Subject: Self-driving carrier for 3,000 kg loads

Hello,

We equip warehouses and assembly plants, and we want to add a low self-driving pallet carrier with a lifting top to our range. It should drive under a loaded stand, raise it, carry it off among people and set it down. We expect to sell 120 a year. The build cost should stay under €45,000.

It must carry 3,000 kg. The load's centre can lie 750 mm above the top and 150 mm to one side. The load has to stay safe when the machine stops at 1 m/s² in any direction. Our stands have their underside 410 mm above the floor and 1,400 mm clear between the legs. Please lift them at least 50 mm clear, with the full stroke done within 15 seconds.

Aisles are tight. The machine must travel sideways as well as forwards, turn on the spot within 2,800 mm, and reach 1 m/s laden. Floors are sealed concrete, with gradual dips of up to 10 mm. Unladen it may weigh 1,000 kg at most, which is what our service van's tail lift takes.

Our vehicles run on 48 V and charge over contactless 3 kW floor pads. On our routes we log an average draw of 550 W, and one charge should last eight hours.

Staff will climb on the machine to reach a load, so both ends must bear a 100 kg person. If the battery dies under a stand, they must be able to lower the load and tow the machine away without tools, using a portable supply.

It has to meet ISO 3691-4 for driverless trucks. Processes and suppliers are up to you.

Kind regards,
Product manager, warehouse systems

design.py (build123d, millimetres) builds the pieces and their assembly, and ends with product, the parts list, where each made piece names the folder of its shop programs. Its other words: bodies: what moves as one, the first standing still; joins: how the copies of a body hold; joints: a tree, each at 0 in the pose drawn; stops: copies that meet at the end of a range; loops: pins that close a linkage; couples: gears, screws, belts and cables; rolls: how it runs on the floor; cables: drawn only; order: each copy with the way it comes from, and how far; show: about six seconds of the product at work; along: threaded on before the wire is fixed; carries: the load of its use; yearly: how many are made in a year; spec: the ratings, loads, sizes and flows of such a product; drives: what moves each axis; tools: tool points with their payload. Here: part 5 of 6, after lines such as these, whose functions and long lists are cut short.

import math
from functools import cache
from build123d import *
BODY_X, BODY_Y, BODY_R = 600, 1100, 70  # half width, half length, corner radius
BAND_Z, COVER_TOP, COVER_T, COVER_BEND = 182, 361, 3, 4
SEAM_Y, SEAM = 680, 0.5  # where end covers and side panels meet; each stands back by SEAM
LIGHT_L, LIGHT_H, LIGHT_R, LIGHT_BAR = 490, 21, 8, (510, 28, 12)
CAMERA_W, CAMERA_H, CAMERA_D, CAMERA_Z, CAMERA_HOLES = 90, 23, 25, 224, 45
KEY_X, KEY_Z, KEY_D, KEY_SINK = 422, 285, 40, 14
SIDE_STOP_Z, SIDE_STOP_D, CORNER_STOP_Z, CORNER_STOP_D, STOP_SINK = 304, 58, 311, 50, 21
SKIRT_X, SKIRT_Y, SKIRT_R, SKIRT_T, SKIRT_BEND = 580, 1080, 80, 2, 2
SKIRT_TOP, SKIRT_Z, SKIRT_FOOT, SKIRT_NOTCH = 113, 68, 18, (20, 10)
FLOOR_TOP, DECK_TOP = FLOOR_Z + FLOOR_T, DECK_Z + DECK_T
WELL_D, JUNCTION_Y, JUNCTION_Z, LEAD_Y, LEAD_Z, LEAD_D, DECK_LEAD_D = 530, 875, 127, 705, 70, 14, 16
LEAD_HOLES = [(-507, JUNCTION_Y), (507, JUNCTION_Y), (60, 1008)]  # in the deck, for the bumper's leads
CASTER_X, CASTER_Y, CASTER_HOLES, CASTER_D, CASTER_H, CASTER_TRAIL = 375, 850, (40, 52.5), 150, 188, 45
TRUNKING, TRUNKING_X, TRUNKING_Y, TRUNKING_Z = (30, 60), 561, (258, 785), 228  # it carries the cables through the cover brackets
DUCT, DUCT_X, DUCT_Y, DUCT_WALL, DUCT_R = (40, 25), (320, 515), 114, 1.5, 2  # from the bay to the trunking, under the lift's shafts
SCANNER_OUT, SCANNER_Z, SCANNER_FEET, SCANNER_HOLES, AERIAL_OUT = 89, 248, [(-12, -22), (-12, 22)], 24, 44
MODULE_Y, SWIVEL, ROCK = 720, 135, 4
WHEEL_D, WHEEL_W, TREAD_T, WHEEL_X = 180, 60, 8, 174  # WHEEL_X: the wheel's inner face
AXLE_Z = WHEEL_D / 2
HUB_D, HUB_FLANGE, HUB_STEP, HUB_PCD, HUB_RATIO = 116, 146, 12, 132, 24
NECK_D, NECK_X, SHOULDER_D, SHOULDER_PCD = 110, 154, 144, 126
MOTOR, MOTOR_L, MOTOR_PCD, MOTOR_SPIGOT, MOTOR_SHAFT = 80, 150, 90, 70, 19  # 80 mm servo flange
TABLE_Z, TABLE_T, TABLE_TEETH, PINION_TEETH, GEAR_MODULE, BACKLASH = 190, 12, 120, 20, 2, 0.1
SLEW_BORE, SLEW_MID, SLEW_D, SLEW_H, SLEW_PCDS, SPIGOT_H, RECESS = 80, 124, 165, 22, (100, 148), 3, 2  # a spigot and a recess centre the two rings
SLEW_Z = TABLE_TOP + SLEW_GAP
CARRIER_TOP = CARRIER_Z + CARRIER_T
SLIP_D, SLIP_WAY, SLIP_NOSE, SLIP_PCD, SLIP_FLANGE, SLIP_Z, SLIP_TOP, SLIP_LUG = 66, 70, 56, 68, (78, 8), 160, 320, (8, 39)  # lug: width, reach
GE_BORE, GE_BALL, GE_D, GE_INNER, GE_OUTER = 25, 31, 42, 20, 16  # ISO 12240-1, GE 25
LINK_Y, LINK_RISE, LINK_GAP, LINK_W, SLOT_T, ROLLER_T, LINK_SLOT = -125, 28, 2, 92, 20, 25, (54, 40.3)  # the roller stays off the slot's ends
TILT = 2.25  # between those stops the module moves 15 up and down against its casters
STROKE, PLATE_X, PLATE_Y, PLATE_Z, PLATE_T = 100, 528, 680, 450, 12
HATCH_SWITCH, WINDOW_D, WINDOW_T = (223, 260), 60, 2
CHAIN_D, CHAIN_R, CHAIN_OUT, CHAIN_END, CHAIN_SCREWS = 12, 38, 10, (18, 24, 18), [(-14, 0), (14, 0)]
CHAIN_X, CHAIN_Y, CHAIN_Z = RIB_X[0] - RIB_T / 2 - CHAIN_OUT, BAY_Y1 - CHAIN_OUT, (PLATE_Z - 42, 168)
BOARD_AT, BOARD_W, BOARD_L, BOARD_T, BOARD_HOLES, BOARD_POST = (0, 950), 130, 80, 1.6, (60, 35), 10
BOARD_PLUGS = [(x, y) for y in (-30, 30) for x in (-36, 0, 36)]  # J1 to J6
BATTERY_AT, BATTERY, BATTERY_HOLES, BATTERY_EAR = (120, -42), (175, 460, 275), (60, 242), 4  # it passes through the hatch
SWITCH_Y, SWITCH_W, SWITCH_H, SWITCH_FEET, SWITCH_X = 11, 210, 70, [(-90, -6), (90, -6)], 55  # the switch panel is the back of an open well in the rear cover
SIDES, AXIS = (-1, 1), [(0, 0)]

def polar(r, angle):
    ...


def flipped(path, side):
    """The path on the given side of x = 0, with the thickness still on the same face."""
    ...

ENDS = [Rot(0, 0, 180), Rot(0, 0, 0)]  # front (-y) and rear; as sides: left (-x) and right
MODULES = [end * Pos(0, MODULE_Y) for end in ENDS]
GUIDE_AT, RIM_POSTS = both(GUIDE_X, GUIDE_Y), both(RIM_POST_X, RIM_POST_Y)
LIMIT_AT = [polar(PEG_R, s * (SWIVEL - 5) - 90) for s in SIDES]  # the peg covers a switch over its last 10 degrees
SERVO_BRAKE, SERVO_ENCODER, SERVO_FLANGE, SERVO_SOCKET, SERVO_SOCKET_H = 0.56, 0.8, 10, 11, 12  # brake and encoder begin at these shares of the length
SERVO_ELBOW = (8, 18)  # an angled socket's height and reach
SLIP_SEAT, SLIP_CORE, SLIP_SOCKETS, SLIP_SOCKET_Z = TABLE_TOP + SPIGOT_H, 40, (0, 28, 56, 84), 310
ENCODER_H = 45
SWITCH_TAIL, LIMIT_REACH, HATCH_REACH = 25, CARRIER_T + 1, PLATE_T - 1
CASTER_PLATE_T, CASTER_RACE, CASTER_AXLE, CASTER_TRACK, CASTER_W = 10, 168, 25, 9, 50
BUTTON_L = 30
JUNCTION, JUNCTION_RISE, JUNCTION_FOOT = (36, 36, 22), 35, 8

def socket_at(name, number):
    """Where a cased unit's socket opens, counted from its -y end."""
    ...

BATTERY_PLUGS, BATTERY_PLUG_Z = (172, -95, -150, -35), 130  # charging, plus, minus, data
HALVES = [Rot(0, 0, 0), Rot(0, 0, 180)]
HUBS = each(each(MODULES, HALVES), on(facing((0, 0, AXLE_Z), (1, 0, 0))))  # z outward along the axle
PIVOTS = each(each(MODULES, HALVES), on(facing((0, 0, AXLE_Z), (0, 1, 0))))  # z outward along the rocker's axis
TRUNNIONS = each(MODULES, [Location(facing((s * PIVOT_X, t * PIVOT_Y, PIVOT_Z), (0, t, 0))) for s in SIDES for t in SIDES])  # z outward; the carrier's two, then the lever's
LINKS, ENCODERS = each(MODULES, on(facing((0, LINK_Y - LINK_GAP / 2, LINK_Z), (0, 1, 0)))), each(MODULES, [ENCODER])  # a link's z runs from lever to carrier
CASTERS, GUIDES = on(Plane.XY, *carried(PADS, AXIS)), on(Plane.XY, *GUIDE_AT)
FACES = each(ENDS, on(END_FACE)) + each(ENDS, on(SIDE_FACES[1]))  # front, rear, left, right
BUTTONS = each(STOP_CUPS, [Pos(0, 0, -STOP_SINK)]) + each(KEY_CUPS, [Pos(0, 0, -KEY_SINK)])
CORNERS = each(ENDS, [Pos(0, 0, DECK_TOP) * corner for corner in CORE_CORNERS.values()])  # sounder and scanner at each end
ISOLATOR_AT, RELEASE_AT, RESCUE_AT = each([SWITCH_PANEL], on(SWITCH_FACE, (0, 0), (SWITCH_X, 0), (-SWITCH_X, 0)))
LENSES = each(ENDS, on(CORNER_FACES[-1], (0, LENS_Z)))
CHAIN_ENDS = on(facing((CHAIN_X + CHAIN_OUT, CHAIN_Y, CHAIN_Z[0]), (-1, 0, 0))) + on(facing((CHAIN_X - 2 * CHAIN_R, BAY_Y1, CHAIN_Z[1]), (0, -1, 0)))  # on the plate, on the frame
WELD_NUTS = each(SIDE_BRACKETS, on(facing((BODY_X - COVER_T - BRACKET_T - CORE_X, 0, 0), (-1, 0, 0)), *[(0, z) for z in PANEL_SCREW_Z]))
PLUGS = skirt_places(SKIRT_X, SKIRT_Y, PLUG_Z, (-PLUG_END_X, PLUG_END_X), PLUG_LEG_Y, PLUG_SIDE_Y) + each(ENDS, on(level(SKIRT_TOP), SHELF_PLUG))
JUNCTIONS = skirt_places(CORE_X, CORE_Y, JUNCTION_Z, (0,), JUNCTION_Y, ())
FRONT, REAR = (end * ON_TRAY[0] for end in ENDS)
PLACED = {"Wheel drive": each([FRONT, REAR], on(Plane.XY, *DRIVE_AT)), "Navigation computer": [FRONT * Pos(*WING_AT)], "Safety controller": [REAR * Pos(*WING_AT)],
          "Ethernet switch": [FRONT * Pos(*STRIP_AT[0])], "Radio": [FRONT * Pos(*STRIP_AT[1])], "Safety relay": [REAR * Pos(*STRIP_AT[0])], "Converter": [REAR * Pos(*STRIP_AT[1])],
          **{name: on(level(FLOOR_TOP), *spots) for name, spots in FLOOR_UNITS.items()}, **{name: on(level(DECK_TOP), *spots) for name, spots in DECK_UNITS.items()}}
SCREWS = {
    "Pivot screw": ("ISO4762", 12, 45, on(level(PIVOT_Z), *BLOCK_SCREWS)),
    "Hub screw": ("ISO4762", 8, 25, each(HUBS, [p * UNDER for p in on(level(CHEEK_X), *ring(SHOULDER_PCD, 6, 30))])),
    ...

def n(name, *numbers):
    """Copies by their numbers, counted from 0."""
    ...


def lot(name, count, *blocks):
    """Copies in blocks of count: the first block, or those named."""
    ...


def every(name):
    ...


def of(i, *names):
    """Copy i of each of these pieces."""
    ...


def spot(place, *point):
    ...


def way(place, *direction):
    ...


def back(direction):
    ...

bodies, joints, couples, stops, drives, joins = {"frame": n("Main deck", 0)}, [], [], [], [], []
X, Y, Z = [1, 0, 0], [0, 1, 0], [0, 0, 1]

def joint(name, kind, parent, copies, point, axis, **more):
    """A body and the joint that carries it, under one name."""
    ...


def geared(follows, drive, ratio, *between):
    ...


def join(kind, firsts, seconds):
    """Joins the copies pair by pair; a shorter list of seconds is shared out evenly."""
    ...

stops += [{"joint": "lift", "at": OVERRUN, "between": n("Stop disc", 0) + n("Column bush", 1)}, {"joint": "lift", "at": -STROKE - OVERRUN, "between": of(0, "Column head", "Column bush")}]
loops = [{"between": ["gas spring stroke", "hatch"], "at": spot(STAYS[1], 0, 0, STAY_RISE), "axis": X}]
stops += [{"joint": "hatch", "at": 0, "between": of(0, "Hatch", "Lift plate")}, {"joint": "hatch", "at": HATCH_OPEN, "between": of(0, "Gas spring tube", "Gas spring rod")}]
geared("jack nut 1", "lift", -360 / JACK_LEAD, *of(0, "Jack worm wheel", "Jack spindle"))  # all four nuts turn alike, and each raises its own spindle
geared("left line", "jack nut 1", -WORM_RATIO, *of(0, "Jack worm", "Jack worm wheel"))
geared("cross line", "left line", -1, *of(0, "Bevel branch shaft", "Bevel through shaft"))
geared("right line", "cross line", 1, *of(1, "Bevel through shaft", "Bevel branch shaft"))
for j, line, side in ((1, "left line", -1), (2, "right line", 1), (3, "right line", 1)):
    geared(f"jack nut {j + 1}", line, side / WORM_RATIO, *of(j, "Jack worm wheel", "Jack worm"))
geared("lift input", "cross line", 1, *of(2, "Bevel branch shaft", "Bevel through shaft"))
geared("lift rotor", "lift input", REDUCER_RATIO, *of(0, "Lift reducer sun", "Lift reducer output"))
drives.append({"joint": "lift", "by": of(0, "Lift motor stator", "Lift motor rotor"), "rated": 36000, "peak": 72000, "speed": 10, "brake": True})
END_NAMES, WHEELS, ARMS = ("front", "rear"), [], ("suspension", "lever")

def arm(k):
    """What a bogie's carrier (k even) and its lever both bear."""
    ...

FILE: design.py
for m, (end, place) in enumerate(zip(END_NAMES, MODULES)):
    joint(f"{end} suspension", "hinge", "frame", of(m, "Carrier", "Slot block", "Slewing outer ring", "Slip ring case", "Swivel encoder") + arm(2 * m) + lot("Swivel stop", 2, m) + lot("Swivel switch", 2, m)
          + lot("Outer ring screw", 8, m) + lot("Encoder screw", 3, m), spot(TRUNNIONS[4 * m], 0, 0, GE_INNER / 2), way(place, 0, -1, 0), range=[-TILT, TILT], holds_by="load")
    joint(f"{end} lever", "hinge", "frame", of(m, "Lever", "Roller block", "Link roller", "Link nut") + arm(2 * m + 1), spot(TRUNNIONS[4 * m + 2], 0, 0, GE_INNER / 2), way(place, 0, 1, 0))
    loops.append({"between": [f"{end} {name}" for name in ARMS], "type": "slot", "at": spot(LINKS[m], 0, 0, LINK_GAP + SLOT_T / 2), "axis": Y, "along": X})
    joint(f"{end} swivel", "hinge", f"{end} suspension", of(m, "Turntable", "Slewing inner ring", "Slip ring rotor", "Swivel peg") + lot("Fork leg", 2, m) + lot("Rocker pin", 2, m) + lot("Leg dowel", 2, m) + lot("Leg diamond pin", 2, m)
          + lot("Slip ring screw", 4, m) + lot("Leg screw", 4, m) + lot("Pin screw", 6, m) + lot("Inner ring screw", 8, m), spot(place, 0, 0, SLEW_Z + SLEW_H / 2), Z, range=[-SWIVEL, SWIVEL])
    joint(f"{end} encoder", "hinge", f"{end} suspension", of(m, "Encoder shaft", "Pinion", "Pinion pin"), spot(ENCODERS[m], 0, 0, CARRIER_TOP), Z)
    couples.append({"follows": f"{end} encoder", "drive": f"{end} swivel", "ratio": -TABLE_TEETH / PINION_TEETH, "between": of(m, "Pinion", "Turntable")})
    joint(f"{end} rocker", "hinge", f"{end} swivel", [copy for name, count in (("Axle plate", 2), ("Rocker bush", 2), ("Cheek", 2), ("Cheek dowel", 4), ("Cheek screw", 8), ("Hub gearbox", 2),
          ("Hub screw", 12), ("Wheel motor stator", 2), ("Wheel motor brake", 2), ("Wheel motor encoder", 2), ("Wheel motor screw", 8)) for copy in lot(name, count, m)],
          spot(place, 0, 0, AXLE_Z), Y, range=[-ROCK, ROCK], holds_by="load")
    for i, s in enumerate(SIDES):
        stops += [{"joint": f"{end} suspension", "at": s * TILT, "between": n("Carrier", m) + n(("Bogie catch", "Bogie stop")[i], 2 * m)},
                  {"joint": f"{end} swivel", "at": s * SWIVEL, "between": n("Swivel peg", m) + n("Swivel stop", 2 * m + i)},
                  {"joint": f"{end} rocker", "at": s * ROCK, "between": n("Axle plate", 2 * m) + n("Turntable", m)}]
        w = 2 * m + i
        wheel = f"{end} {'right' if way(HUBS[w])[0] > 0 else 'left'} wheel"
        WHEELS.append(wheel)
        joint(wheel, "hinge", f"{end} rocker", of(w, "Wheel rim", "Tread", "Hub gearbox flange") + lot("Wheel screw", 8, w), spot(HUBS[w], 0, 0, WHEEL_X + WHEEL_W / 2), X)
        joint(f"{wheel} rotor", "hinge", f"{end} rocker", of(w, "Wheel motor rotor", "Hub gearbox sun"), spot(HUBS[w], 0, 0, NECK_X), X)
        geared(f"{wheel} rotor", wheel, -HUB_RATIO, *of(w, "Hub gearbox sun", "Hub gearbox flange"))
        drives.append({"joint": wheel, "by": of(w, "Wheel motor stator", "Wheel motor rotor"), "rated": 70, "peak": 140, "speed": 750, "brake": True})
for c, place in enumerate(CASTERS):
    joint(f"caster {c + 1}", "hinge", f"{END_NAMES[c // 2]} {ARMS[c % 2]}", n("Caster fork", c), spot(place, 0, 0, CASTER_RACE), Z)
    joint(f"caster wheels {c + 1}", "hinge", f"caster {c + 1}", n("Caster wheels", c), spot(place, 0, CASTER_TRAIL, CASTER_D / 2), X)

# MIG fillet welds in the frame, the bogies and the lift plate, TIG in the covers, spot welds at the skirt's cleats, projection welds at the nuts.
join("weld", lot("Side wall", 2) + lot("End wall", 2) + lot("Bulkhead", 3), n("Main deck", 0))
join("weld", lot("Side wall", 2) + lot("Bulkhead", 2), n("Floor", 0))
join("weld", lot("Towing eye", 2), lot("End wall", 2))
for i in (0, 1):
    join("weld", lot("End wall", 2) + lot("Bulkhead", 3), n("Side wall", i))
join("weld", lot("Long rib", 4) + lot("Cross rib", 2) + lot("Jack rib", 4) + lot("Jack boss", 4) + lot("Column pad", 4), n("Lift plate", 0))
for copies in (lot("Cross rib", 2) * 2, lot("Jack rib", 4)):
    join("weld", copies, lot("Long rib", 2))
join("weld", lot("Jack rib", 4), lot("Jack boss", 4))
join("weld", lot("Hatch rib", 2), n("Hatch", 0))
join("weld", lot("Stay lug", 2), of(0, "Lift plate", "Hatch"))
join("weld", lot("Weld nut", 16), lot("Side bracket", 8))
join("weld", lot("End rim", 2), lot("End cover", 2))
join("weld", lot("Service strap", 2), n("End cover", 0))
join("weld", lot("Skirt corner", 4), lot("End skirt", 2))
join("weld", lot("Skirt cleat", 16), lot("End skirt", 2) + lot("Side skirt", 2))
PLATES = of(0, "Carrier", "Lever") + of(1, "Carrier", "Lever")
# Fillets of 10 run round each riser, and fillets of 6 along its pad's three open sides; the trunnions' seams come first, as the pad covers them.
for copies in (lot("Trunnion", 8), lot("Riser", 4), of(0, "Slot block", "Roller block") + of(1, "Slot block", "Roller block")):
    join("weld", copies, PLATES)
join("weld", lot("Caster pad", 4), lot("Riser", 4))
join("press", lot("Pivot bearing outer ring", 12), lot("Pivot block", 8) + lot("Column head", 4))
join("press", lot("Pivot bearing inner ring", 12), lot("Trunnion", 8) + lot("Column", 4))
join("press", lot("Column bush", 8), lot("Guide housing", 4))
join("press", lot("Pinion pin", 2) * 2, lot("Pinion", 2) + lot("Encoder shaft", 2))
join("press", lot("Rocker bush", 4), lot("Axle plate", 4))
join("press", lot("Cheek dowel", 8), lot("Axle plate", 4))
for name in ("Leg dowel", "Leg diamond pin"):
    join("press", lot(name, 4), lot("Turntable", 2))
join("press", lot("Apron stud", 10), lot("End apron", 2))  # clinched before the aprons are coated
join("press", n("Apron stud", *range(10, 16)), lot("Side apron", 2))
join("overmould", lot("Tread", 4), lot("Wheel rim", 4))
COUPLED = [(f"Jack worm-{2 * i + 1}", f"Long shaft-{i + 1}", f"Bevel through shaft-{i + 1}") for i in (0, 1)]
COUPLED = [pair for a, b, c in COUPLED + [("Bevel branch shaft-1", "Left shaft-1", "Bevel through shaft-3"), ("Bevel through shaft-3", "Right shaft-1", "Bevel branch shaft-2")] for pair in ((a, b), (b, c))]
COUPLED += [("Bevel through shaft-1", "Jack worm-2"), ("Bevel through shaft-2", "Jack worm-4"), ("Lift reducer output-1", "Bevel branch shaft-3")]
join("clamp", [shaft for pair in COUPLED for shaft in pair], lot("Coupling", 11))
join("clamp", lot("End bumper", 2) + lot("Side bumper", 2), lot("End rail", 2) + lot("Side rail", 2))
join("snap", lot("Hole plug", 16), lot("End skirt", 2) + lot("Side skirt", 2))
join("snap", n("Hole plug", 16, 17), lot("End skirt", 2))
join("snap", lot("Wall bushing", 6), lot("End wall", 2))
join("snap", lot("Deck bushing", 6), n("Main deck", 0))
join("glue", of(0, "Front mat", "Rear mat") + lot("Mat plug", 4) + lot("Tag plate", 2), n("Lift plate", 0))
join("glue", n("Camera window", 0), n("Funnel", 0))
join("glue", n("Hatch mat", 0), n("Hatch", 0))
join("glue", lot("Light bar", 4), lot("End cover", 2) + lot("Side panel", 2))
join("glue", lot("Light lens", 4), lot("Light bar", 4))
join("glue", lot("Corner lamp", 2), lot("Corner lens", 2))
for name, count in (("Corner cup", 4), ("Start cup", 2), ("Corner lens", 2)):
    join("glue", lot(name, count), lot("End cover", 2))
join("glue", lot("Side cup", 2), lot("Side panel", 2))
join("glue", n("Switch well", 0), n("End cover", 1))
join("glue", lot("Deck duct", 4), n("Main deck", 0))
join("glue", lot("Trunking", 4) * 2, n("Side bracket", 3, 4, 0, 7, 2, 5, 1, 6))  # bedded in sealant in the windows


# ---- Order of assembly
# In service the isolator, the brake release and the rescue socket lie open in the rear cover's well, and the trays under the end decks.
# Fuses, contactors and the distribution block lie open under the hatch, and the battery is lifted straight out through it, with the plate at any height.
# With the robot on stands, a module is let down out of its carrier after eight screws, and a caster after four nuts.
# For the lift train, the plate comes off by two eyes, columns and all: the head screws are reached from above, the stop discs' screws through the floor.
def put(copies, direction=None, travel=60):
    return {"put": copies, "from": direction, "travel": travel} if direction else {"put": copies}


def group(name, steps, direction=None, travel=60, **more):
    """Built aside, then put in as one."""
    return [{"group": name, "steps": steps}, {**put([f"@{name}"], direction, travel), **more}]


def by_way(name, numbers, travel=40):
    """Screws, one step for each direction that they come from."""
    ways = {}
    for i in numbers:
        ways.setdefault(tuple(way(SCREWS[name][3][i])), []).append(i)
    return [put(n(name, *these), list(direction), travel) for direction, these in ways.items()]


DOWNWARD = back(Z)


def wheel_steps(w):
    out = way(HUBS[w])
    return [put(n("Cheek", w)), put(of(w, "Hub gearbox", "Hub gearbox flange", "Hub gearbox sun"), out, 30), put(lot("Hub screw", 6, w), back(out), 40),
            put(of(w, "Wheel motor stator", "Wheel motor rotor", "Wheel motor brake", "Wheel motor encoder"), back(out), 60), put(lot("Wheel motor screw", 4, w), back(out), 160),
            *group(f"wheel {w + 1}", [put(n("Wheel rim", w)), {"put": n("Tread", w), "in_place": "poured"}], out, 70), put(lot("Wheel screw", 8, w), out, 60)]


def module_steps(m):
    a, b = 2 * m, 2 * m + 1
    out, end = way(PIVOTS[a]), END_NAMES[m]

    def plate(p):
        return [put(n("Axle plate", p)), put(n("Rocker bush", p), way(PIVOTS[p]), 20), put(lot("Cheek dowel", 2, p), way(PIVOTS[p]), 30)]

    fork = [put(n("Turntable", m)), put(lot("Leg diamond pin", 2, m), DOWNWARD, 20), put(lot("Leg dowel", 2, m), Z, 30), put(of(m, "Slip ring case", "Slip ring rotor"), Z), put(lot("Slip ring screw", 4, m), DOWNWARD, 30),
            put(of(m, "Slewing inner ring", "Slewing outer ring"), Z, 130), put(lot("Inner ring screw", 8, m), DOWNWARD, 30),
            put(lot("Fork leg", 2, m), DOWNWARD, 20), put(lot("Leg screw", 4, m), Z, 40), put(n("Swivel peg", m), Z, 50)]
    return [*plate(a), *group(f"wheel drive {a + 1}", wheel_steps(a), back(out), 120), *group(f"wheel drive {b + 1}", wheel_steps(b), back(out), 120), put(lot("Cheek screw", 4, a), out, 40),
            *group(f"{end} axle plate", plate(b), back(out), 40), put(lot("Cheek screw", 4, b), back(out), 40), *group(f"{end} fork", fork, Z, 150),
            *[step for p in (a, b) for step in (put(n("Rocker pin", p), way(PIVOTS[p]), 45), put(lot("Pin screw", 3, p), way(PIVOTS[p]), 30))]]


def arm_steps(k):
    m, steps = k // 2, [put([PLATES[k]]), put(n(("Slot block", "Roller block")[k % 2], k // 2), Z, 20)]
    steps += [put(n("Trunnion", t), way(TRUNNIONS[t])) for t in (2 * k, 2 * k + 1)]
    steps += [put(n("Riser", k), DOWNWARD, 20), put(n("Caster pad", k), DOWNWARD, 20), put(lot("Caster stud", 4, k), DOWNWARD, 30)]
    for t in (2 * k, 2 * k + 1):
        out = way(TRUNNIONS[t])
        steps += group(f"pivot {t + 1}", [put(n("Pivot block", t)), put(of(t, "Pivot bearing outer ring", "Pivot bearing inner ring"), back(out), 25)], out, 30)
    if k % 2 == 0:
        steps += [put(of(m, "Swivel encoder", "Encoder shaft"), Z), put(lot("Encoder screw", 3, m), DOWNWARD, 40), put(n("Pinion", m), DOWNWARD, 50),
                  put(n("Pinion pin", m), way(ENCODERS[m], 0, 1, 0), 30), put(lot("Swivel stop", 2, m), DOWNWARD, 20), put(lot("Swivel switch", 2, m), Z, 30)]
    return steps


def jack(j):
    return of(j, "Jack housing", "Jack worm wheel", "Jack worm", "Jack spindle")


def bevel(b):
    return of(b, "Bevel box", "Bevel through shaft", "Bevel branch shaft")


def keyed(k, copy, direction):
    """Shaft k gets its keys and goes into the coupling before it; the next coupling follows."""
    return [*group(f"shaft {k + 1}", [put([copy]), put(lot("Key", 2, k), Z, 15)], direction, 40), put(n("Coupling", 2 * k + (direction in (X, Y))), direction, 40)]


def line_steps(i):
    return [put(jack(2 * i)), put(n("Coupling", 2 * i), Y, 40), *keyed(i, f"Long shaft-{i + 1}", Y), put(bevel(i), Y, 40), put(n("Coupling", 8 + i), Y, 40), put(jack(2 * i + 1), Y, 40)]


def button_steps(cup, b):
    out = way(BUTTONS[b])
    return [put([cup]), put(of(b, "Stop button", "Stop button head") if b < 6 else of(b - 6, "Start button", "Start button head"), out), put(n("Button nut", b), back(out), 40)]


def light_steps(f):
    out = way(FACES[f])
    return [put(n("Light bar", f), back(out), 20), put(n("Light lens", f), out, 20)]


def skirt_steps(f):
    kind, e, out = ("End", "Side")[f // 2], f % 2, way(FACES[f])
    return [put(n(f"{kind} skirt", e)), *([put(lot("Skirt corner", 2, e), DOWNWARD, 50)] if f < 2 else []), put(lot("Skirt cleat", 4, f), DOWNWARD, 50),
            *group(f"bumper {f + 1}", [put(n(f"{kind} rail", e)), put(n(f"{kind} bumper", e), out, 450 if f < 2 else 20)], DOWNWARD, 20),
            put(lot("Rail screw", 5, e) if f < 2 else n("Rail screw", *range(10 + 4 * e, 14 + 4 * e)), Z, 60)]


def cover_steps(e):
    out, inward = way(FACES[e]), back(way(LENSES[e]))
    buttons = [(f"Corner cup-{2 * e + 1}", 2 * e), (f"Corner cup-{2 * e + 2}", 2 * e + 1), (f"Start cup-{e + 1}", 6 + e)]
    lid = [put(lot("Service strap", 2), back(out), 20), put(n("Service lid", 0), out, 20), put(every("Service screw"), out, 20)]
    return [put(n("End cover", e)), put(n("End rim", e), Z, 20), *([put(n("Switch well", 0), back(out), 20)] if e else lid), *light_steps(e),
            put(n("Corner lens", e), inward, 20), put(n("Corner lamp", e), inward, 20),
            *[step for cup, b in buttons for step in group(f"button {b + 1}", button_steps(cup, b), back(way(BUTTONS[b])), 40)]]


def tray_steps(e):
    fitted = lot("Wheel drive", 2, e) + of(0, *(("Navigation computer", "Ethernet switch", "Radio"), ("Safety controller", "Safety relay", "Converter"))[e])
    return [put(lot("Tray spacer", 6, e), Z, 200), put(n("Tray", e), Z, 200), put(lot("Tray screw", 6, e), Z, 60), put(lot("Standoff", 4, e), Z, 30), put(n("IO board", e), Z, 150),
            put(lot("Board screw", 4, e), Z, 30), put(fitted, Z, 150), put(lot("Tray unit screw", 10, e), Z, 80)]


order = [put(n("Main deck", 0)), put(lot("Bulkhead", 3), DOWNWARD), put(n("Side wall", 0), back(X)), put(n("Side wall", 1), X), put(n("End wall", 0), back(Y)), put(n("End wall", 1), Y),
         put(n("Towing eye", 0), back(Y)), put(n("Towing eye", 1), Y),
         put(n("Floor", 0), DOWNWARD), put(lot("Bogie stop", 4) + lot("Deck bushing", 6), Z)]
for m, end in enumerate(END_NAMES):
    order += [*group(f"{end} carrier", arm_steps(2 * m), Z, 100), *group(f"{end} lever", arm_steps(2 * m + 1), Z, 150), put(lot("Pivot screw", 8, m) + lot("Bogie catch", 2, m), Z, 70),
              put(n("Link roller", m), way(LINKS[m]), 65), put(n("Link nut", m), back(way(LINKS[m])), 20),
              *group(f"{end} module", module_steps(m), DOWNWARD, 330), put(lot("Outer ring screw", 8, m), Z, 100)]
for c in range(4):
    order += [put(of(c, "Caster plate", "Caster fork", "Caster wheels"), DOWNWARD, 200)]
order += [{"put": n("Caster nut", *range(i, 16, 2)), "path": [[0, 0, -16], [32 * s, 0, 0], [0, 0, -200]]} for i, s in enumerate(SIDES)]
for j, place in enumerate(JUNCTIONS):
    order += [put(n("Junction box", j), DOWNWARD, 150), put(of(j, "Junction screw", "Wall bushing"), way(place), 30)]
for p, s in enumerate(SIDES):
    order += group(f"lift switches {p + 1}", [put(n("Sensor post", p)), put(lot("Lift switch", 2, p), Y, 30)], path=[[-s * 200, 0, 0], [0, 0, 250]])
order += [put(every("Post screw"), DOWNWARD, 20),
          *group("camera mast", [put(n("Camera mast", 0)), put(lot("Code camera", 2), back(Y), 20), put(every("Code camera screw"), Y, 20)], Z, 250),
          put(of(0, "Charging receiver", "Lift drive", "Main fuse", "Precharge unit", "Distribution block", "Brake resistor", "Inertial sensor") + lot("Contactor", 2), Z, 320),
          put(every("Floor unit screw") + every("Mast screw"), Z, 300)]
order += group("lift train", [*line_steps(0), put(n("Coupling", 4), X, 40), *keyed(2, "Left shaft-1", X), put(bevel(2), X, 40), put(n("Coupling", 6), X, 40), *keyed(3, "Right shaft-1", X),
                              *group("right line", line_steps(1), X, 40), put(n("Coupling", 10), back(Y), 40), put(lot("Coupling screw", 20), Z, 40)], Z, 280)
order += [put(every("Jack screw") + every("Bevel box screw"), Z, 120),
          *group("lift motor", [put(n("Motor plate", 0)), put(of(0, "Lift reducer", "Lift reducer output", "Lift reducer sun"), back(Y), 90), put(every("Reducer screw"), Y, 40),
                                put(of(0, "Lift motor stator", "Lift motor rotor", "Lift motor brake", "Lift motor encoder"), back(Y)), put(every("Lift motor screw"), back(Y), 230)],
                 path=[[0, -50, 0], [0, 0, 250]]), put(lot("Coupling screw", 2, 10), Z, 80),
          *[{"put": n("Motor plate screw", i, i + 2), "path": [[0, -35, 0], [-60 * s, 0, 0], [0, 0, 250]]} for i, s in enumerate(SIDES)]]
order += [put(lot("Head retainer", 4), Z, 40), *[put(of(j, "Head bearing inner ring", "Head bearing outer ring"), Z, 30) for j in range(4)],
          put(lot("Journal washer", 4), Z, 20), put(lot("Journal screw", 4), Z, 40), put(lot("Slide washer", 4), Z, 20)]
for g in range(4):
    order += group(f"guide {g + 1}", [put(n("Guide housing", g)), put(n("Column bush", 2 * g), Z, 30), put(n("Column bush", 2 * g + 1), DOWNWARD, 30)], Z, 50)
order += [put(every("Guide screw"), Z, 130)]
for g, (x, _) in enumerate(GUIDE_AT):
    order += group(f"column {g + 1}", [put(n("Column head", g)), put(of(8 + g, "Pivot bearing outer ring", "Pivot bearing inner ring"), Z, 25), put(n("Column", g), DOWNWARD, 30),
                                       put(n("Journal washer", 4 + g), Z, 20), put(n("Journal screw", 4 + g), Z, 40)], Z, 160)
    order += [{"put": n("Stop disc", g), "path": [[0, 0, -20], [-math.copysign(200, x), 0, 0], [0, 0, 250]]}]
order += [put(every("Disc screw"), DOWNWARD, 170), put(n("Chain end", 1), Z, 80), put(lot("Chain screw", 2, 1), back(Y), 20),
          put(n("Battery", 0), Z, 320), put(every("Battery screw"), Z, 320), put(lot("End bracket", 8), Z, 150)]
for k in range(8):
    order += group(f"side bracket {k + 1}", [put(n("Side bracket", k)), put(lot("Weld nut", 2, k), way(WELD_NUTS[2 * k]), 120)], Z, 150)
order += [put(lot("Trunking", 2), back(Y), 540), put(lot("Trunking", 2, 1), Y, 540), *[{"put": n("Deck duct", i, i + 2), "path": [[s * 220, 0, 0], [0, 0, 100]]} for i, s in enumerate(SIDES)]]
for k in range(4):
    hung = [put(of(k // 2, "Sounder", "Aerial"), DOWNWARD, 30)] if k % 2 == 0 else [put(lot("Levelling screw", 3, k // 2), Z, 20), put(n("Laser scanner", k // 2), DOWNWARD, 30)]
    order += group(f"corner {k + 1}", [put(n("Corner bracket", k)), *hung, put(lot("Scanner screw", 2, k), Z, 30)], Z, 120)
    order += group(f"camera {k + 1}", [put(n("Camera bracket", k)), put(n("Depth camera", k), way(FACES[k]), 20), put(lot("Camera screw", 2, k), back(way(FACES[k])), 30)], Z, 100)
order += [put(every("Bracket screw"), Z, 150),
          *group("switch panel", [put(n("Switch panel", 0)), put(of(0, "Battery isolator", "Isolator knob"), back(Y)), put(every("Isolator screw"), Y, 20),
                                  put(of(0, "Brake release switch", "Brake release key", "Rescue socket"), Y, 40), put(n("Button nut", 8, 9), back(Y), 40)], Z, 150),
          put(every("Switch panel screw"), Z, 150), *tray_steps(0), *tray_steps(1)]
for k in range(4):
    order += group(f"rim post {k + 1}", [put(n("Rim post", k)), put(n("Rim post nut", k), DOWNWARD, 40)], Z, 30)
plate = [put(n("Lift plate", 0)), put(lot("Jack boss", 4) + lot("Column pad", 4), DOWNWARD), put(lot("Long rib", 4), DOWNWARD), put(lot("Cross rib", 2) + lot("Jack rib", 4) + n("Stay lug", 0), DOWNWARD, 80),
         put(of(0, "Hatch switch", "Chain end"), DOWNWARD), put(lot("Chain screw", 2), back(X), 20)]
for e in (0, 1):
    plate += group(f"end apron {e + 1}", [put(n("End apron", e)), put(lot("Apron stud", 5, e), Z, 30)], Z, 130)
    plate += group(f"side apron {e + 1}", [put(n("Side apron", e)), put(n("Apron stud", *range(10 + 3 * e, 13 + 3 * e)), Z, 30)], Z, 130)
plate += [put(lot("Apron nut", 16), DOWNWARD, 110),
          *group("hatch", [put(n("Hatch", 0)), put(lot("Hatch rib", 2) + n("Stay lug", 1), DOWNWARD), put(of(0, "Funnel", "Flush pull"), Z), put(n("Camera window", 0), Z),
                           *[put(of(h, "Hinge plate leaf", "Hinge hatch leaf"), Z, 20) for h in (0, 1)],
                           put(every("Hatch screw") + every("Funnel screw"), Z, 20), put(n("Hatch mat", 0), Z, 20)], Z), put(every("Plate hinge screw"), Z, 20),
          # The studs are screwed in first, and the spring is clipped onto them with the hatch open
          {"put": lot("Gas spring stud", 2) + of(0, "Gas spring tube", "Gas spring rod"), "path": [[20, 0, 0], [0, 0, -120]]}]
order += [*group("lift plate", plate, Z, 130), put(every("Head screw") + every("Column screw"), Z),
          put(of(0, "Front mat", "Rear mat") + lot("Mat plug", 4) + lot("Tag plate", 2), Z, 20)]
for f in range(4):
    order += group(f"skirt {f + 1}", skirt_steps(f), way(FACES[f]), 450 if f < 2 else 100)
order += by_way("Cleat screw", range(16), 90)
for direction in {tuple(way(place)): 0 for place in PLUGS}:
    order += [put([f"Hole plug-{i + 1}" for i, place in enumerate(PLUGS) if tuple(way(place)) == direction], list(direction), 20)]
for e in (0, 1):
    out = way(FACES[2 + e])
    order += group(f"side panel {e + 1}", [put(n("Side panel", e)), *light_steps(2 + e), *group(f"button {e + 5}", button_steps(f"Side cup-{e + 1}", 4 + e), back(out), 90)], out, 100)
    order += group(f"end cover {e + 1}", cover_steps(e), way(FACES[e]), 450)
order += [*by_way("Panel screw", range(16)), *by_way("Cover screw", range(16)), put(lot("End deck", 2), Z, 130), put(every("Deck screw"), Z, 130)]

# ---- Electrics
# 48 V, 100 Ah, on 25 mm2: battery with its 150 A fuse > isolator > 125 A fuse > contactor 2 > contactor 1 > distribution block; minus goes straight to the block.
#   On and off: either black button works the battery's own contactor; a press wakes it, and one of 5 s parks the robot and switches off everything, the 24 V rail too.
#   The isolator does the same by hand, and can be locked. The precharge unit bridges the contactors from a tap fused at 5 A (2.2 A at most, 1.5 mm2).
#   Block > lift drive (37 A, 75 A peak, 6 mm2, fused 40 A) and, by one feed to each end (10 mm2, fused 63 A), two wheel drives (26 A, 52 A peak each).
#   The charging receiver feeds the battery's own fused port with 60 A on 16 mm2.
# 24 V, 20 A: converter, fed through the block from a 15 A tap ahead of the contactors (2.5 mm2) > safety controller, relay, computer, switch, scanners, both boards,
#   and the logic and brakes of all five drives (0.8 A each), which so stay awake through a stop. The switch feeds the radio and the code cameras by PoE.
# 5 V: each board's regulator, 0.1 A for its own chips; the computer's USB ports, 0.7 A for each depth camera.
# Each motor has a power cable and a cable for encoder and 24 V brake, both from its own drive, a wheel's through the slip ring; the lift drive also switches the brake resistor.
# Each board reads a swivel encoder, two swivel switches, two lift switches and a start button's third contact, and switches two light bars, a lamp and a sounder.
# Straight to the safety controller go: the six stop buttons in series, each bumper's junction box, both scanners, the hatch switch and both reset buttons, on two channels.
#   The wheel drives send it safe speeds on FSoE and the swivel encoders safe angles on CANopen Safety; by these it picks the scanners' fields and limits the speed.
#   A module's two wheels give its swivel's turning a second time: if that and the encoder differ by 5 degrees, the robot stops.
#   Buttons, bumpers and an open hatch start the same ramp; after 1.5 s the relay drops the five STO inputs, both contactors and the precharge relay.
#   The brakes close at standstill, and at once only if a ramp is missed or the power fails.
# Rescue: the key switch opens the stop loop and gives the four wheel brakes 24 V, from the rail or the rescue socket, so that the robot can be pushed or towed.
#   With the battery dead and isolated, 48 V at that socket (6 mm2, behind the isolator) runs the lift down, then turns the wheel pairs lengthwise.
#   The key is turned only after that, as it stops the drives.
# CAN joins the drives, battery, inertial sensor, boards, computer and safety controller; the cameras reach the computer by USB or through the switch.
cables = []
POWER, SIGNAL, SAFETY, DATA = "orange rubber", "black rubber", "yellow rubber", "green rubber"

LANES, LANE_END, BAY_EDGE = 16, TRUNKING_Y[1] + 20, DUCT_X[0] - 20


def cable(d, finish, *corners, bodies=(), bend=None):
    """A cable along straight runs, each corner bent at 3.2 diameters unless a radius is given; bodies names those that carry its first points."""
    points = [Vector(*corner) for corner in corners]
    ways = [(b - a).normalized() for a, b in zip(points, points[1:])]
    through = [(points[0], ways[0])]
    for p, a, b in zip(points[1:], ways, ways[1:]):
        setback = (bend or 3.2 * d) * math.tan(math.radians(a.get_angle(b)) / 2)
        through += [(p - a * setback, a), (p + b * setback, b)] if setback > 0.01 else [(p, a)]
    through.append((points[-1], ways[-1]))
    carriers = [*bodies, *["frame"] * len(through)]
    cables.append({"d": d, "finish": finish, "through": [[body, [round(v, 1) for v in p], [round(v, 3) for v in a]] for body, (p, a) in zip(carriers, through)]})


def plug(name, number, copy=0, aside=0):
    _, y, z = socket_at(name, number)
    return spot(PLACED[name][copy], aside, y, z)


def board_plug(end, number, aside=0):
    x, y = BOARD_PLUGS[number - 1]
    return spot((FRONT, REAR)[end] * Pos(*BOARD_AT), x + aside, y, BOARD_POST + BOARD_T + 1)


def battery_plug(number):
    return BATTERY_AT[0] - BATTERY[0] / 2 - 12, BATTERY_AT[1] + BATTERY_PLUGS[number], FLOOR_TOP + BATTERY_PLUG_Z


def rise(point, z):
    """Straight up from a socket."""
    return [point, (*point[:2], z)]


def drop(point, z):
    return rise(point, z)[::-1]


def hop(a, b, z, *via):
    """From one socket to another, at the height z."""
    return [*rise(a, z), *[(x, y, z) for x, y in via], *drop(b, z)]


def lane(side, number, y):
    """A point in the trunking behind a side panel: two rows of two heavy cables, and over them four rows of three light ones."""
    across, up = (13 * (number % 2) - 6.5, 7.5 + 12 * (number // 2)) if number < 4 else (9 * ((number - 4) % 3) - 9, 30 + 8 * ((number - 4) // 3))
    return side * (TRUNKING_X + across), y, TRUNKING_Z + up


def lane_exit(side, number, end, z):
    """Up from the trunking at the front (-1) or rear (1), the top cables first."""
    return rise(lane(side, number, end * (LANE_END + 7 * (LANES - 1 - number))), z)


def in_duct(end, slot):
    """y and z in a duct on the deck: three heavy cables, and over them five light ones."""
    across, up = (12 * slot - 12, 7.5) if slot < 3 else (7 * slot - 35, 19)
    return end * (DUCT_Y + across), DECK_TOP + up


def lane_entry(side, number, end, slot):
    """From the bay, through a duct, into the trunking."""
    x, (y, z) = lane(side, number, 0)[0], in_duct(end, slot)
    return [(side * BAY_EDGE, y, z), (x, y, z), (x, y + end * 50, z), lane(side, number, end * (TRUNKING_Y[0] - 15))]


def trunk(d, finish, a, b, side, number, z, via_a=(), via_b=()):
    """From a socket at the front to one at the rear."""
    cable(d, finish, *rise(a, z), *[(x, y, z) for x, y in via_a], *lane_exit(side, number, -1, z)[::-1], *lane_exit(side, number, 1, z), *[(x, y, z) for x, y in via_b], *drop(b, z))


def bumper_lead(e, i, z):
    """Up through the deck from the junction box at the left (-1), in the middle or at the right (1) of an end."""
    x, y = LEAD_HOLES[(2, 1, 0)[i]]
    box = JUNCTION_Z + JUNCTION_RISE
    return [spot(ENDS[e], *p) for p in ([(x, y, box + JUNCTION[1] / 2)] if i else [(JUNCTION[0] / 2, y, box), (x, y, box)]) + [(x, y, z)]]


for e, (end, turn) in enumerate(zip(END_NAMES, ENDS)):
    def here(*points):
        return [spot(turn, *point) for point in points]

    def module(*points):
        return [spot(MODULES[e], *point) for point in points]

    wing, s = ("Navigation computer", "Safety controller")[e], SIDES[e]
    for k in (0, 1):
        # Under the turntable a loop takes the rocker's movement; each cable ends on both sides of the slip ring.
        for number, (d, finish, y, out, across, z) in enumerate(((9, POWER, SERVO_SOCKET, 125, -38, 172), (7, DATA, -SERVO_SOCKET, 92, 26, 166))):
            mouth, low = NECK_X - MOTOR_L + 14 + SERVO_ELBOW[1], AXLE_Z + MOTOR / 2 + SERVO_ELBOW[0]
            nose = polar(SLIP_NOSE / 2, math.degrees(math.atan2(across, 60)))
            loop = [(mouth, y, low), (out, y, low), (out, across, z), (60, across, z), (*nose, z)]
            cable(d, finish, *[spot(MODULES[e] * HALVES[k], *p) for p in loop], bodies=[f"{end} rocker"] * 3 + [f"{end} swivel"] * 5)
            angle, socket_place = SLIP_SOCKETS[2 * number + 1 - k], plug("Wheel drive", number, 2 * e + k)
            aside = [(400, 10 + 42 * number, SLIP_SOCKET_Z)] * k
            cable(d, finish, *module(*[(*polar(r, angle), SLIP_SOCKET_Z) for r in (SLIP_D / 2 - 5, 75 + 15 * number - 5 * k)], *aside), *drop(socket_place, SLIP_SOCKET_Z), bodies=[f"{end} suspension"] * 3)
        cable(4, SIGNAL, *module(*rise((*LIMIT_AT[k], CARRIER_TOP + SWITCH_TAIL), 290), (LIMIT_AT[k][0] * 0.8, 150, 290)), *drop(board_plug(e, 3, 5 * k - 2.5), 290), bodies=[f"{end} suspension"] * 3)
    for number, d, finish, z in ((2, 9, POWER, 312), (3, 5, SAFETY, 300), (4, 5, POWER, 300)):
        cable(d, finish, *hop(plug("Wheel drive", number, 2 * e, 9), plug("Wheel drive", number, 2 * e + 1, -9), z))
    cable(4, SIGNAL, *hop(board_plug(e, 1, -3), plug("Wheel drive", 3, 2 * e), 324, spot(turn, 0, 895, 0)[:2]))  # CAN
    cable(5, SIGNAL, *rise(spot(ENCODERS[e], 0, 0, CARRIER_TOP + ENCODER_H), 318), *drop(board_plug(e, 2), 318), bodies=[f"{end} suspension"])
    cable(5, SIGNAL, *hop(board_plug(e, 1, 3), plug(wing, 4, aside=10), 308, spot(turn, -330, 900, 0)[:2]))
    cable(4, SIGNAL, *here((-215, BODY_Y - COVER_T - LIGHT_BAR[2], 196), (-215, 1055, 196), (-215, 1055, 293), (-100, 965, 293)), *drop(board_plug(e, 5, -3), 293))
    cable(4, SIGNAL, *here((KEY_X - 4, BODY_Y - KEY_SINK - BUTTON_L, KEY_Z), (KEY_X - 4, 1010, KEY_Z), (360, 990, 298)), *drop(board_plug(e, 6, 3), 298))
    cable(4, SIGNAL, spot(CORNERS[2 * e], SCANNER_OUT, -32, 27), *rise(spot(CORNERS[2 * e], SCANNER_OUT, -55, 27), 290), *here((-440, 985, 290)), *drop(board_plug(e, 4, -3), 290))
    cable(3, SIGNAL, spot(LENSES[e], 0, 5, -COVER_T - 15), spot(LENSES[e], 0, 5, -110), *here((-400, 985, 284), (-290, 992, 284)), *drop(board_plug(e, 4, 3), 284))
    # The side light of the same side.
    cable(4, SIGNAL, *here((BODY_X - COVER_T - LIGHT_BAR[2], 200, 196), (567.5, 200, 196), (567.5, 200, 230)), lane(s, 3, s * 245), *lane_exit(s, 3, s, 294), *here((510, 925, 294), (330, 912, 294)), *drop(board_plug(e, 5, 3), 294))
    # Bumpers: each lead passes the skirt's notch and the wall to its junction box, clear of the caster.
    x, y, z = LEAD_HOLES[1][0], LEAD_HOLES[2][1], JUNCTION_Z + JUNCTION_RISE
    side_edge = [(SKIRT_X + SKIRT_FOOT + 2, SEAM_Y - 8, SKIRT_Z + 4), (564, SEAM_Y - 8, SKIRT_Z + 4), (564, LEAD_Y, LEAD_Z), (x, LEAD_Y, LEAD_Z), (x, LEAD_Y, z), (x, JUNCTION_Y - JUNCTION[0] / 2, z)]
    end_edge = [(SKIRT_X + SKIRT_FOOT + 2, SEAM_Y + 8, SKIRT_Z + 4), (572, SEAM_Y + 8, SKIRT_Z + 4), (572, 990, LEAD_Z), (490, 1066, LEAD_Z), (2.5, 1066, LEAD_Z), (2.5, y, LEAD_Z), (2.5, y, z - JUNCTION[1] / 2)]
    for i in SIDES:
        for lead in (side_edge, end_edge):
            cable(3, SAFETY, *here(*flipped(lead, i)[::i]))


def stop_lead(b, reach=60):
    return [spot(BUTTONS[b], 0, 0, -BUTTON_L), spot(BUTTONS[b], 0, 0, -BUTTON_L - reach)]


def side_lead(b, end):
    """From a side button's terminals, along the panel."""
    x, _, z = spot(BUTTONS[b], 0, 0, 6 - BUTTON_L)
    return [(x, end * 10, z), (x, end * 60, z)]


def scanner_lead(e, z):
    return [spot(CORNERS[2 * e + 1], SCANNER_OUT, 40, 20), *rise(spot(CORNERS[2 * e + 1], SCANNER_OUT - 10, 66, 20), z)]


def camera_lead(f, along, z, reach=75):
    """From the end of a depth camera."""
    return [spot(FACES[f], along * CAMERA_W / 2, CAMERA_Z, -18), spot(FACES[f], along * reach, CAMERA_Z, -18), spot(FACES[f], along * reach, z, -18)]


def to_controller(side, number, z, socket_number, aside):
    """From the front along a side way, and across the rear to the safety controller."""
    across = [(-330, 885, z)] if side > 0 else []
    return [*lane_exit(side, number, -1, z)[::-1], *lane_exit(side, number, 1, z), *across, *drop(plug("Safety controller", socket_number, aside=aside), z)]


def reset_lead(e, z, up=0):
    return [spot(BUTTONS[6 + e], -4, up, -BUTTON_L), spot(BUTTONS[6 + e], -4, up, -BUTTON_L - 40), spot(ENDS[e], KEY_X + 4, 965, z)]


# Stop loop: controller, rear left, left, front left, front right, right, rear right, key switch, controller.
cable(5, SAFETY, *rise(plug("Safety controller", 3, aside=-10), CORNER_STOP_Z), *stop_lead(2)[::-1])
cable(5, SAFETY, *stop_lead(0), (400, -985, 328), (-400, -985, 328), *stop_lead(1)[::-1])
cable(5, SAFETY, *stop_lead(3), (400, 985, 328), (20 - SWITCH_X, 945, 328), spot(RELEASE_AT, -4, 5, -85), spot(RELEASE_AT, -4, 5, -BUTTON_L))
cable(5, SAFETY, spot(RELEASE_AT, 4, 5, -BUTTON_L), spot(RELEASE_AT, 4, 5, -85), (-330, 915, 324), *drop(plug("Safety controller", 3, aside=10), 324))
for b, corner, side, end in ((4, 2, -1, 1), (4, 1, -1, -1), (5, 0, 1, -1), (5, 3, 1, 1)):
    cable(5, SAFETY, *side_lead(b, end), lane(side, 13, end * 200), lane(side, 13, end * 800), (side * 500, end * 955, CORNER_STOP_Z), *stop_lead(corner, 40)[::-1])
# Bumpers, reset buttons and the hatch switch, each on its own lead to the controller.
for i, z, via in ((-1, 336, []), (0, 250, [(95, 1000, 262), (95, 1000, 336)]), (1, 336, [(330, 884, 336)])):
    cable(3, SAFETY, *bumper_lead(1, i, z), *via, *drop(plug("Safety controller", 4, aside=3 * i - 9), 336))
cable(3, SAFETY, *bumper_lead(0, 1, 335), *to_controller(-1, 15, 335, 4, -2))
cable(3, SAFETY, *bumper_lead(0, -1, 336), *to_controller(1, 15, 336, 4, 1))
cable(3, SAFETY, *bumper_lead(0, 0, 336), (500, -935, 336), *to_controller(1, 14, 336, 4, 4))
cable(4, SAFETY, *reset_lead(0, 330), *to_controller(-1, 11, 330, 2, -4))
cable(4, SAFETY, *reset_lead(1, 328), (380, 915, 328), (-330, 900, 328), *drop(plug("Safety controller", 2, aside=3), 328))
BIGHT = [(CHAIN_X, CHAIN_Y, CHAIN_Z[1] - 56), (CHAIN_X - 2 * CHAIN_R, CHAIN_Y, CHAIN_Z[1] - 56)]
cable(CHAIN_D, "black plastic", spot(CHAIN_ENDS[0], 0, -CHAIN_END[1] / 2, CHAIN_OUT), *BIGHT, spot(CHAIN_ENDS[1], 0, -CHAIN_END[1] / 2, CHAIN_OUT), bodies=["lift"], bend=CHAIN_R - 0.5)
cable(4, SAFETY, *rise((*HATCH_SWITCH, PLATE_Z - SWITCH_TAIL), CHAIN_Z[0]), (CHAIN_X - 45, CHAIN_Y, CHAIN_Z[0]), (CHAIN_X, CHAIN_Y, CHAIN_Z[0]), spot(CHAIN_ENDS[0], 0, -15, CHAIN_OUT), bodies=["lift"] * 8)
y, z = in_duct(1, 7)
cable(4, SAFETY, *rise(spot(CHAIN_ENDS[1], 0, -CHAIN_END[1] / 2, CHAIN_OUT), z), (CHAIN_X - 2 * CHAIN_R, y, z), *lane_entry(1, 11, 1, 7), *lane_exit(1, 11, 1, 333), (-330, 878, 333),
      *drop(plug("Safety controller", 0, aside=-10), 333))
# On and off: from the battery to the front button, and on to the rear one.
y, z = in_duct(-1, 5)
cable(3, SIGNAL, battery_plug(3), (-205, *battery_plug(3)[1:]), (-205, y, z), *lane_entry(-1, 10, -1, 5), *lane_exit(-1, 10, -1, 310), *reset_lead(0, 310, -5)[::-1])
cable(3, SIGNAL, *reset_lead(0, 325, 5), *lane_exit(-1, 14, -1, 325)[::-1], *lane_exit(-1, 14, 1, 325), (-330, 908, 325), (380, 922, 325), *reset_lead(1, 325, 5)[::-1])
# Scanners, cameras and aerials.
cable(6, SAFETY, *scanner_lead(1, 331), (380, 930, 331), (-330, 893, 331), *drop(plug("Safety controller", 2, aside=10), 331))
cable(6, SAFETY, *scanner_lead(0, 331), (-500, -940, 331), *to_controller(-1, 9, 331, 2, -10))
cable(5, DATA, *camera_lead(0, 1, 314), (140, -1040, 314), (150, -990, 314), *drop(plug("Navigation computer", 3, aside=10), 314))
cable(5, DATA, *camera_lead(1, -1, 320, 135), (200, 990, 320), (500, 930, 320), *lane_exit(1, 9, 1, 320)[::-1], *lane_exit(1, 9, -1, 320), *drop(plug("Navigation computer", 3, aside=-10), 320))
cable(5, DATA, *camera_lead(3, -1, 262)[:2], lane(1, 12, -150), *lane_exit(1, 12, -1, 312), *drop(plug("Navigation computer", 2, aside=-10), 312))
cable(5, DATA, *camera_lead(2, 1, 262)[:2], lane(-1, 6, -150), *lane_exit(-1, 6, -1, 323), (-480, -905, 323), (330, -885, 323), *drop(plug("Navigation computer", 2, aside=10), 323))
AERIALS = [spot(CORNERS[k], AERIAL_OUT, 0, SCANNER_Z - DECK_TOP + 10) for k in (0, 2)]
cable(3, SIGNAL, *hop(AERIALS[0], plug("Radio", 0, aside=10), 301, (440, -970), (330, -915), (-60, -905)))
trunk(3, SIGNAL, plug("Radio", 1, aside=-10), AERIALS[1], -1, 12, 302, [(-480, -915)])
cable(5, DATA, *hop(plug("Radio", 0, aside=-10), plug("Ethernet switch", 0), 290))
cable(5, DATA, *hop(plug("Ethernet switch", 4), plug("Navigation computer", 3), 318))
cable(6, DATA, *rise(plug("Ethernet switch", 3), 328), (500, -925, 328), *to_controller(1, 6, 328, 1, 10))
cable(6, SIGNAL, *rise(plug("Navigation computer", 4), 334), *to_controller(1, 7, 334, 1, 3))  # CAN
# The drives' safety bus, STO, the contactors' coils, 24 V and the brake release.
cable(5, DATA, *hop(plug("Safety controller", 1, aside=-4), plug("Wheel drive", 3, 2, -4), 316, (-300, 870), (280, 875)))
trunk(5, DATA, plug("Wheel drive", 3, 1), plug("Wheel drive", 3, 3, 9), 1, 8, 316, [(-380, -893), (500, -900)])
cable(5, SAFETY, *hop(plug("Safety controller", 3), plug("Safety relay", 2), 303))
cable(5, SAFETY, *hop(plug("Safety relay", 0, aside=-10), plug("Wheel drive", 3, 2, -10), 302, (-90, 900)))
trunk(5, SAFETY, plug("Wheel drive", 3, 1, 9), plug("Safety relay", 1, aside=-10), -1, 8, 316, [], [(-500, 930)])
trunk(7, POWER, plug("Navigation computer", 0), plug("Converter", 0), 1, 5, 328)
cable(5, POWER, *hop(plug("Navigation computer", 0, aside=10), plug("Ethernet switch", 4, aside=10), 322))
cable(6, POWER, *hop(plug("Converter", 2), plug("Safety controller", 0), 309, (110, 905), (-330, 886)))
cable(5, POWER, *hop(plug("Converter", 0, aside=-10), plug("Wheel drive", 4, 2, -9), 305))
trunk(6, POWER, plug("Wheel drive", 4, 0, -9), plug("Wheel drive", 4, 3, 9), 1, 4, 306, [(-280, -885), (500, -890)])
cable(5, POWER, spot(RELEASE_AT, 0, -5, -BUTTON_L), spot(RELEASE_AT, 0, -5, -95), (200, 910, 300), *drop(plug("Wheel drive", 4, 2), 300))
cable(4, POWER, *[spot(place, *p) for place, p in ((RESCUE_AT, (4, 4, -BUTTON_L)), (RESCUE_AT, (4, 4, -100)), (RELEASE_AT, (-6, 0, -100)), (RELEASE_AT, (-6, 0, -BUTTON_L)))])
for k, (d, finish, source, number, target) in enumerate(((5, SAFETY, plug("Contactor", 1, 0), 4, plug("Safety relay", 0, aside=10)), (5, SAFETY, plug("Lift drive", 4), 5, plug("Safety relay", 1, aside=10)),
                                                        (4, SIGNAL, plug("Lift drive", 4, aside=-10), 6, plug("Safety controller", 1, aside=-10)), (5, POWER, plug("Lift drive", 4, aside=10), 7, plug("Converter", 2, aside=-10)),
                                                        (7, POWER, plug("Distribution block", 4, aside=11), 3, plug("Converter", 1)))):
    (y, z), over = in_duct(1, 3 + k), 331 - 4 * k
    past = [(-490, 940, over)] * (k < 2) + [(-480, 900 + 3 * k, over), (60, 900 + 3 * k, over)] * (k > 2)
    cable(d, finish, *rise(source, z), *[(-225, -125, z)] * (source[0] > -200), (9 * k - 280, y, z), *lane_entry(-1, number, 1, 3 + k), *lane_exit(-1, number, 1, over), *past, *drop(target, over))
cable(4, SAFETY, *hop(plug("Contactor", 1, 0, 10), plug("Contactor", 1, 1, -10), 132))
cable(4, SAFETY, *hop(plug("Contactor", 1, 1, 10), plug("Precharge unit", 0, aside=-10), 132))
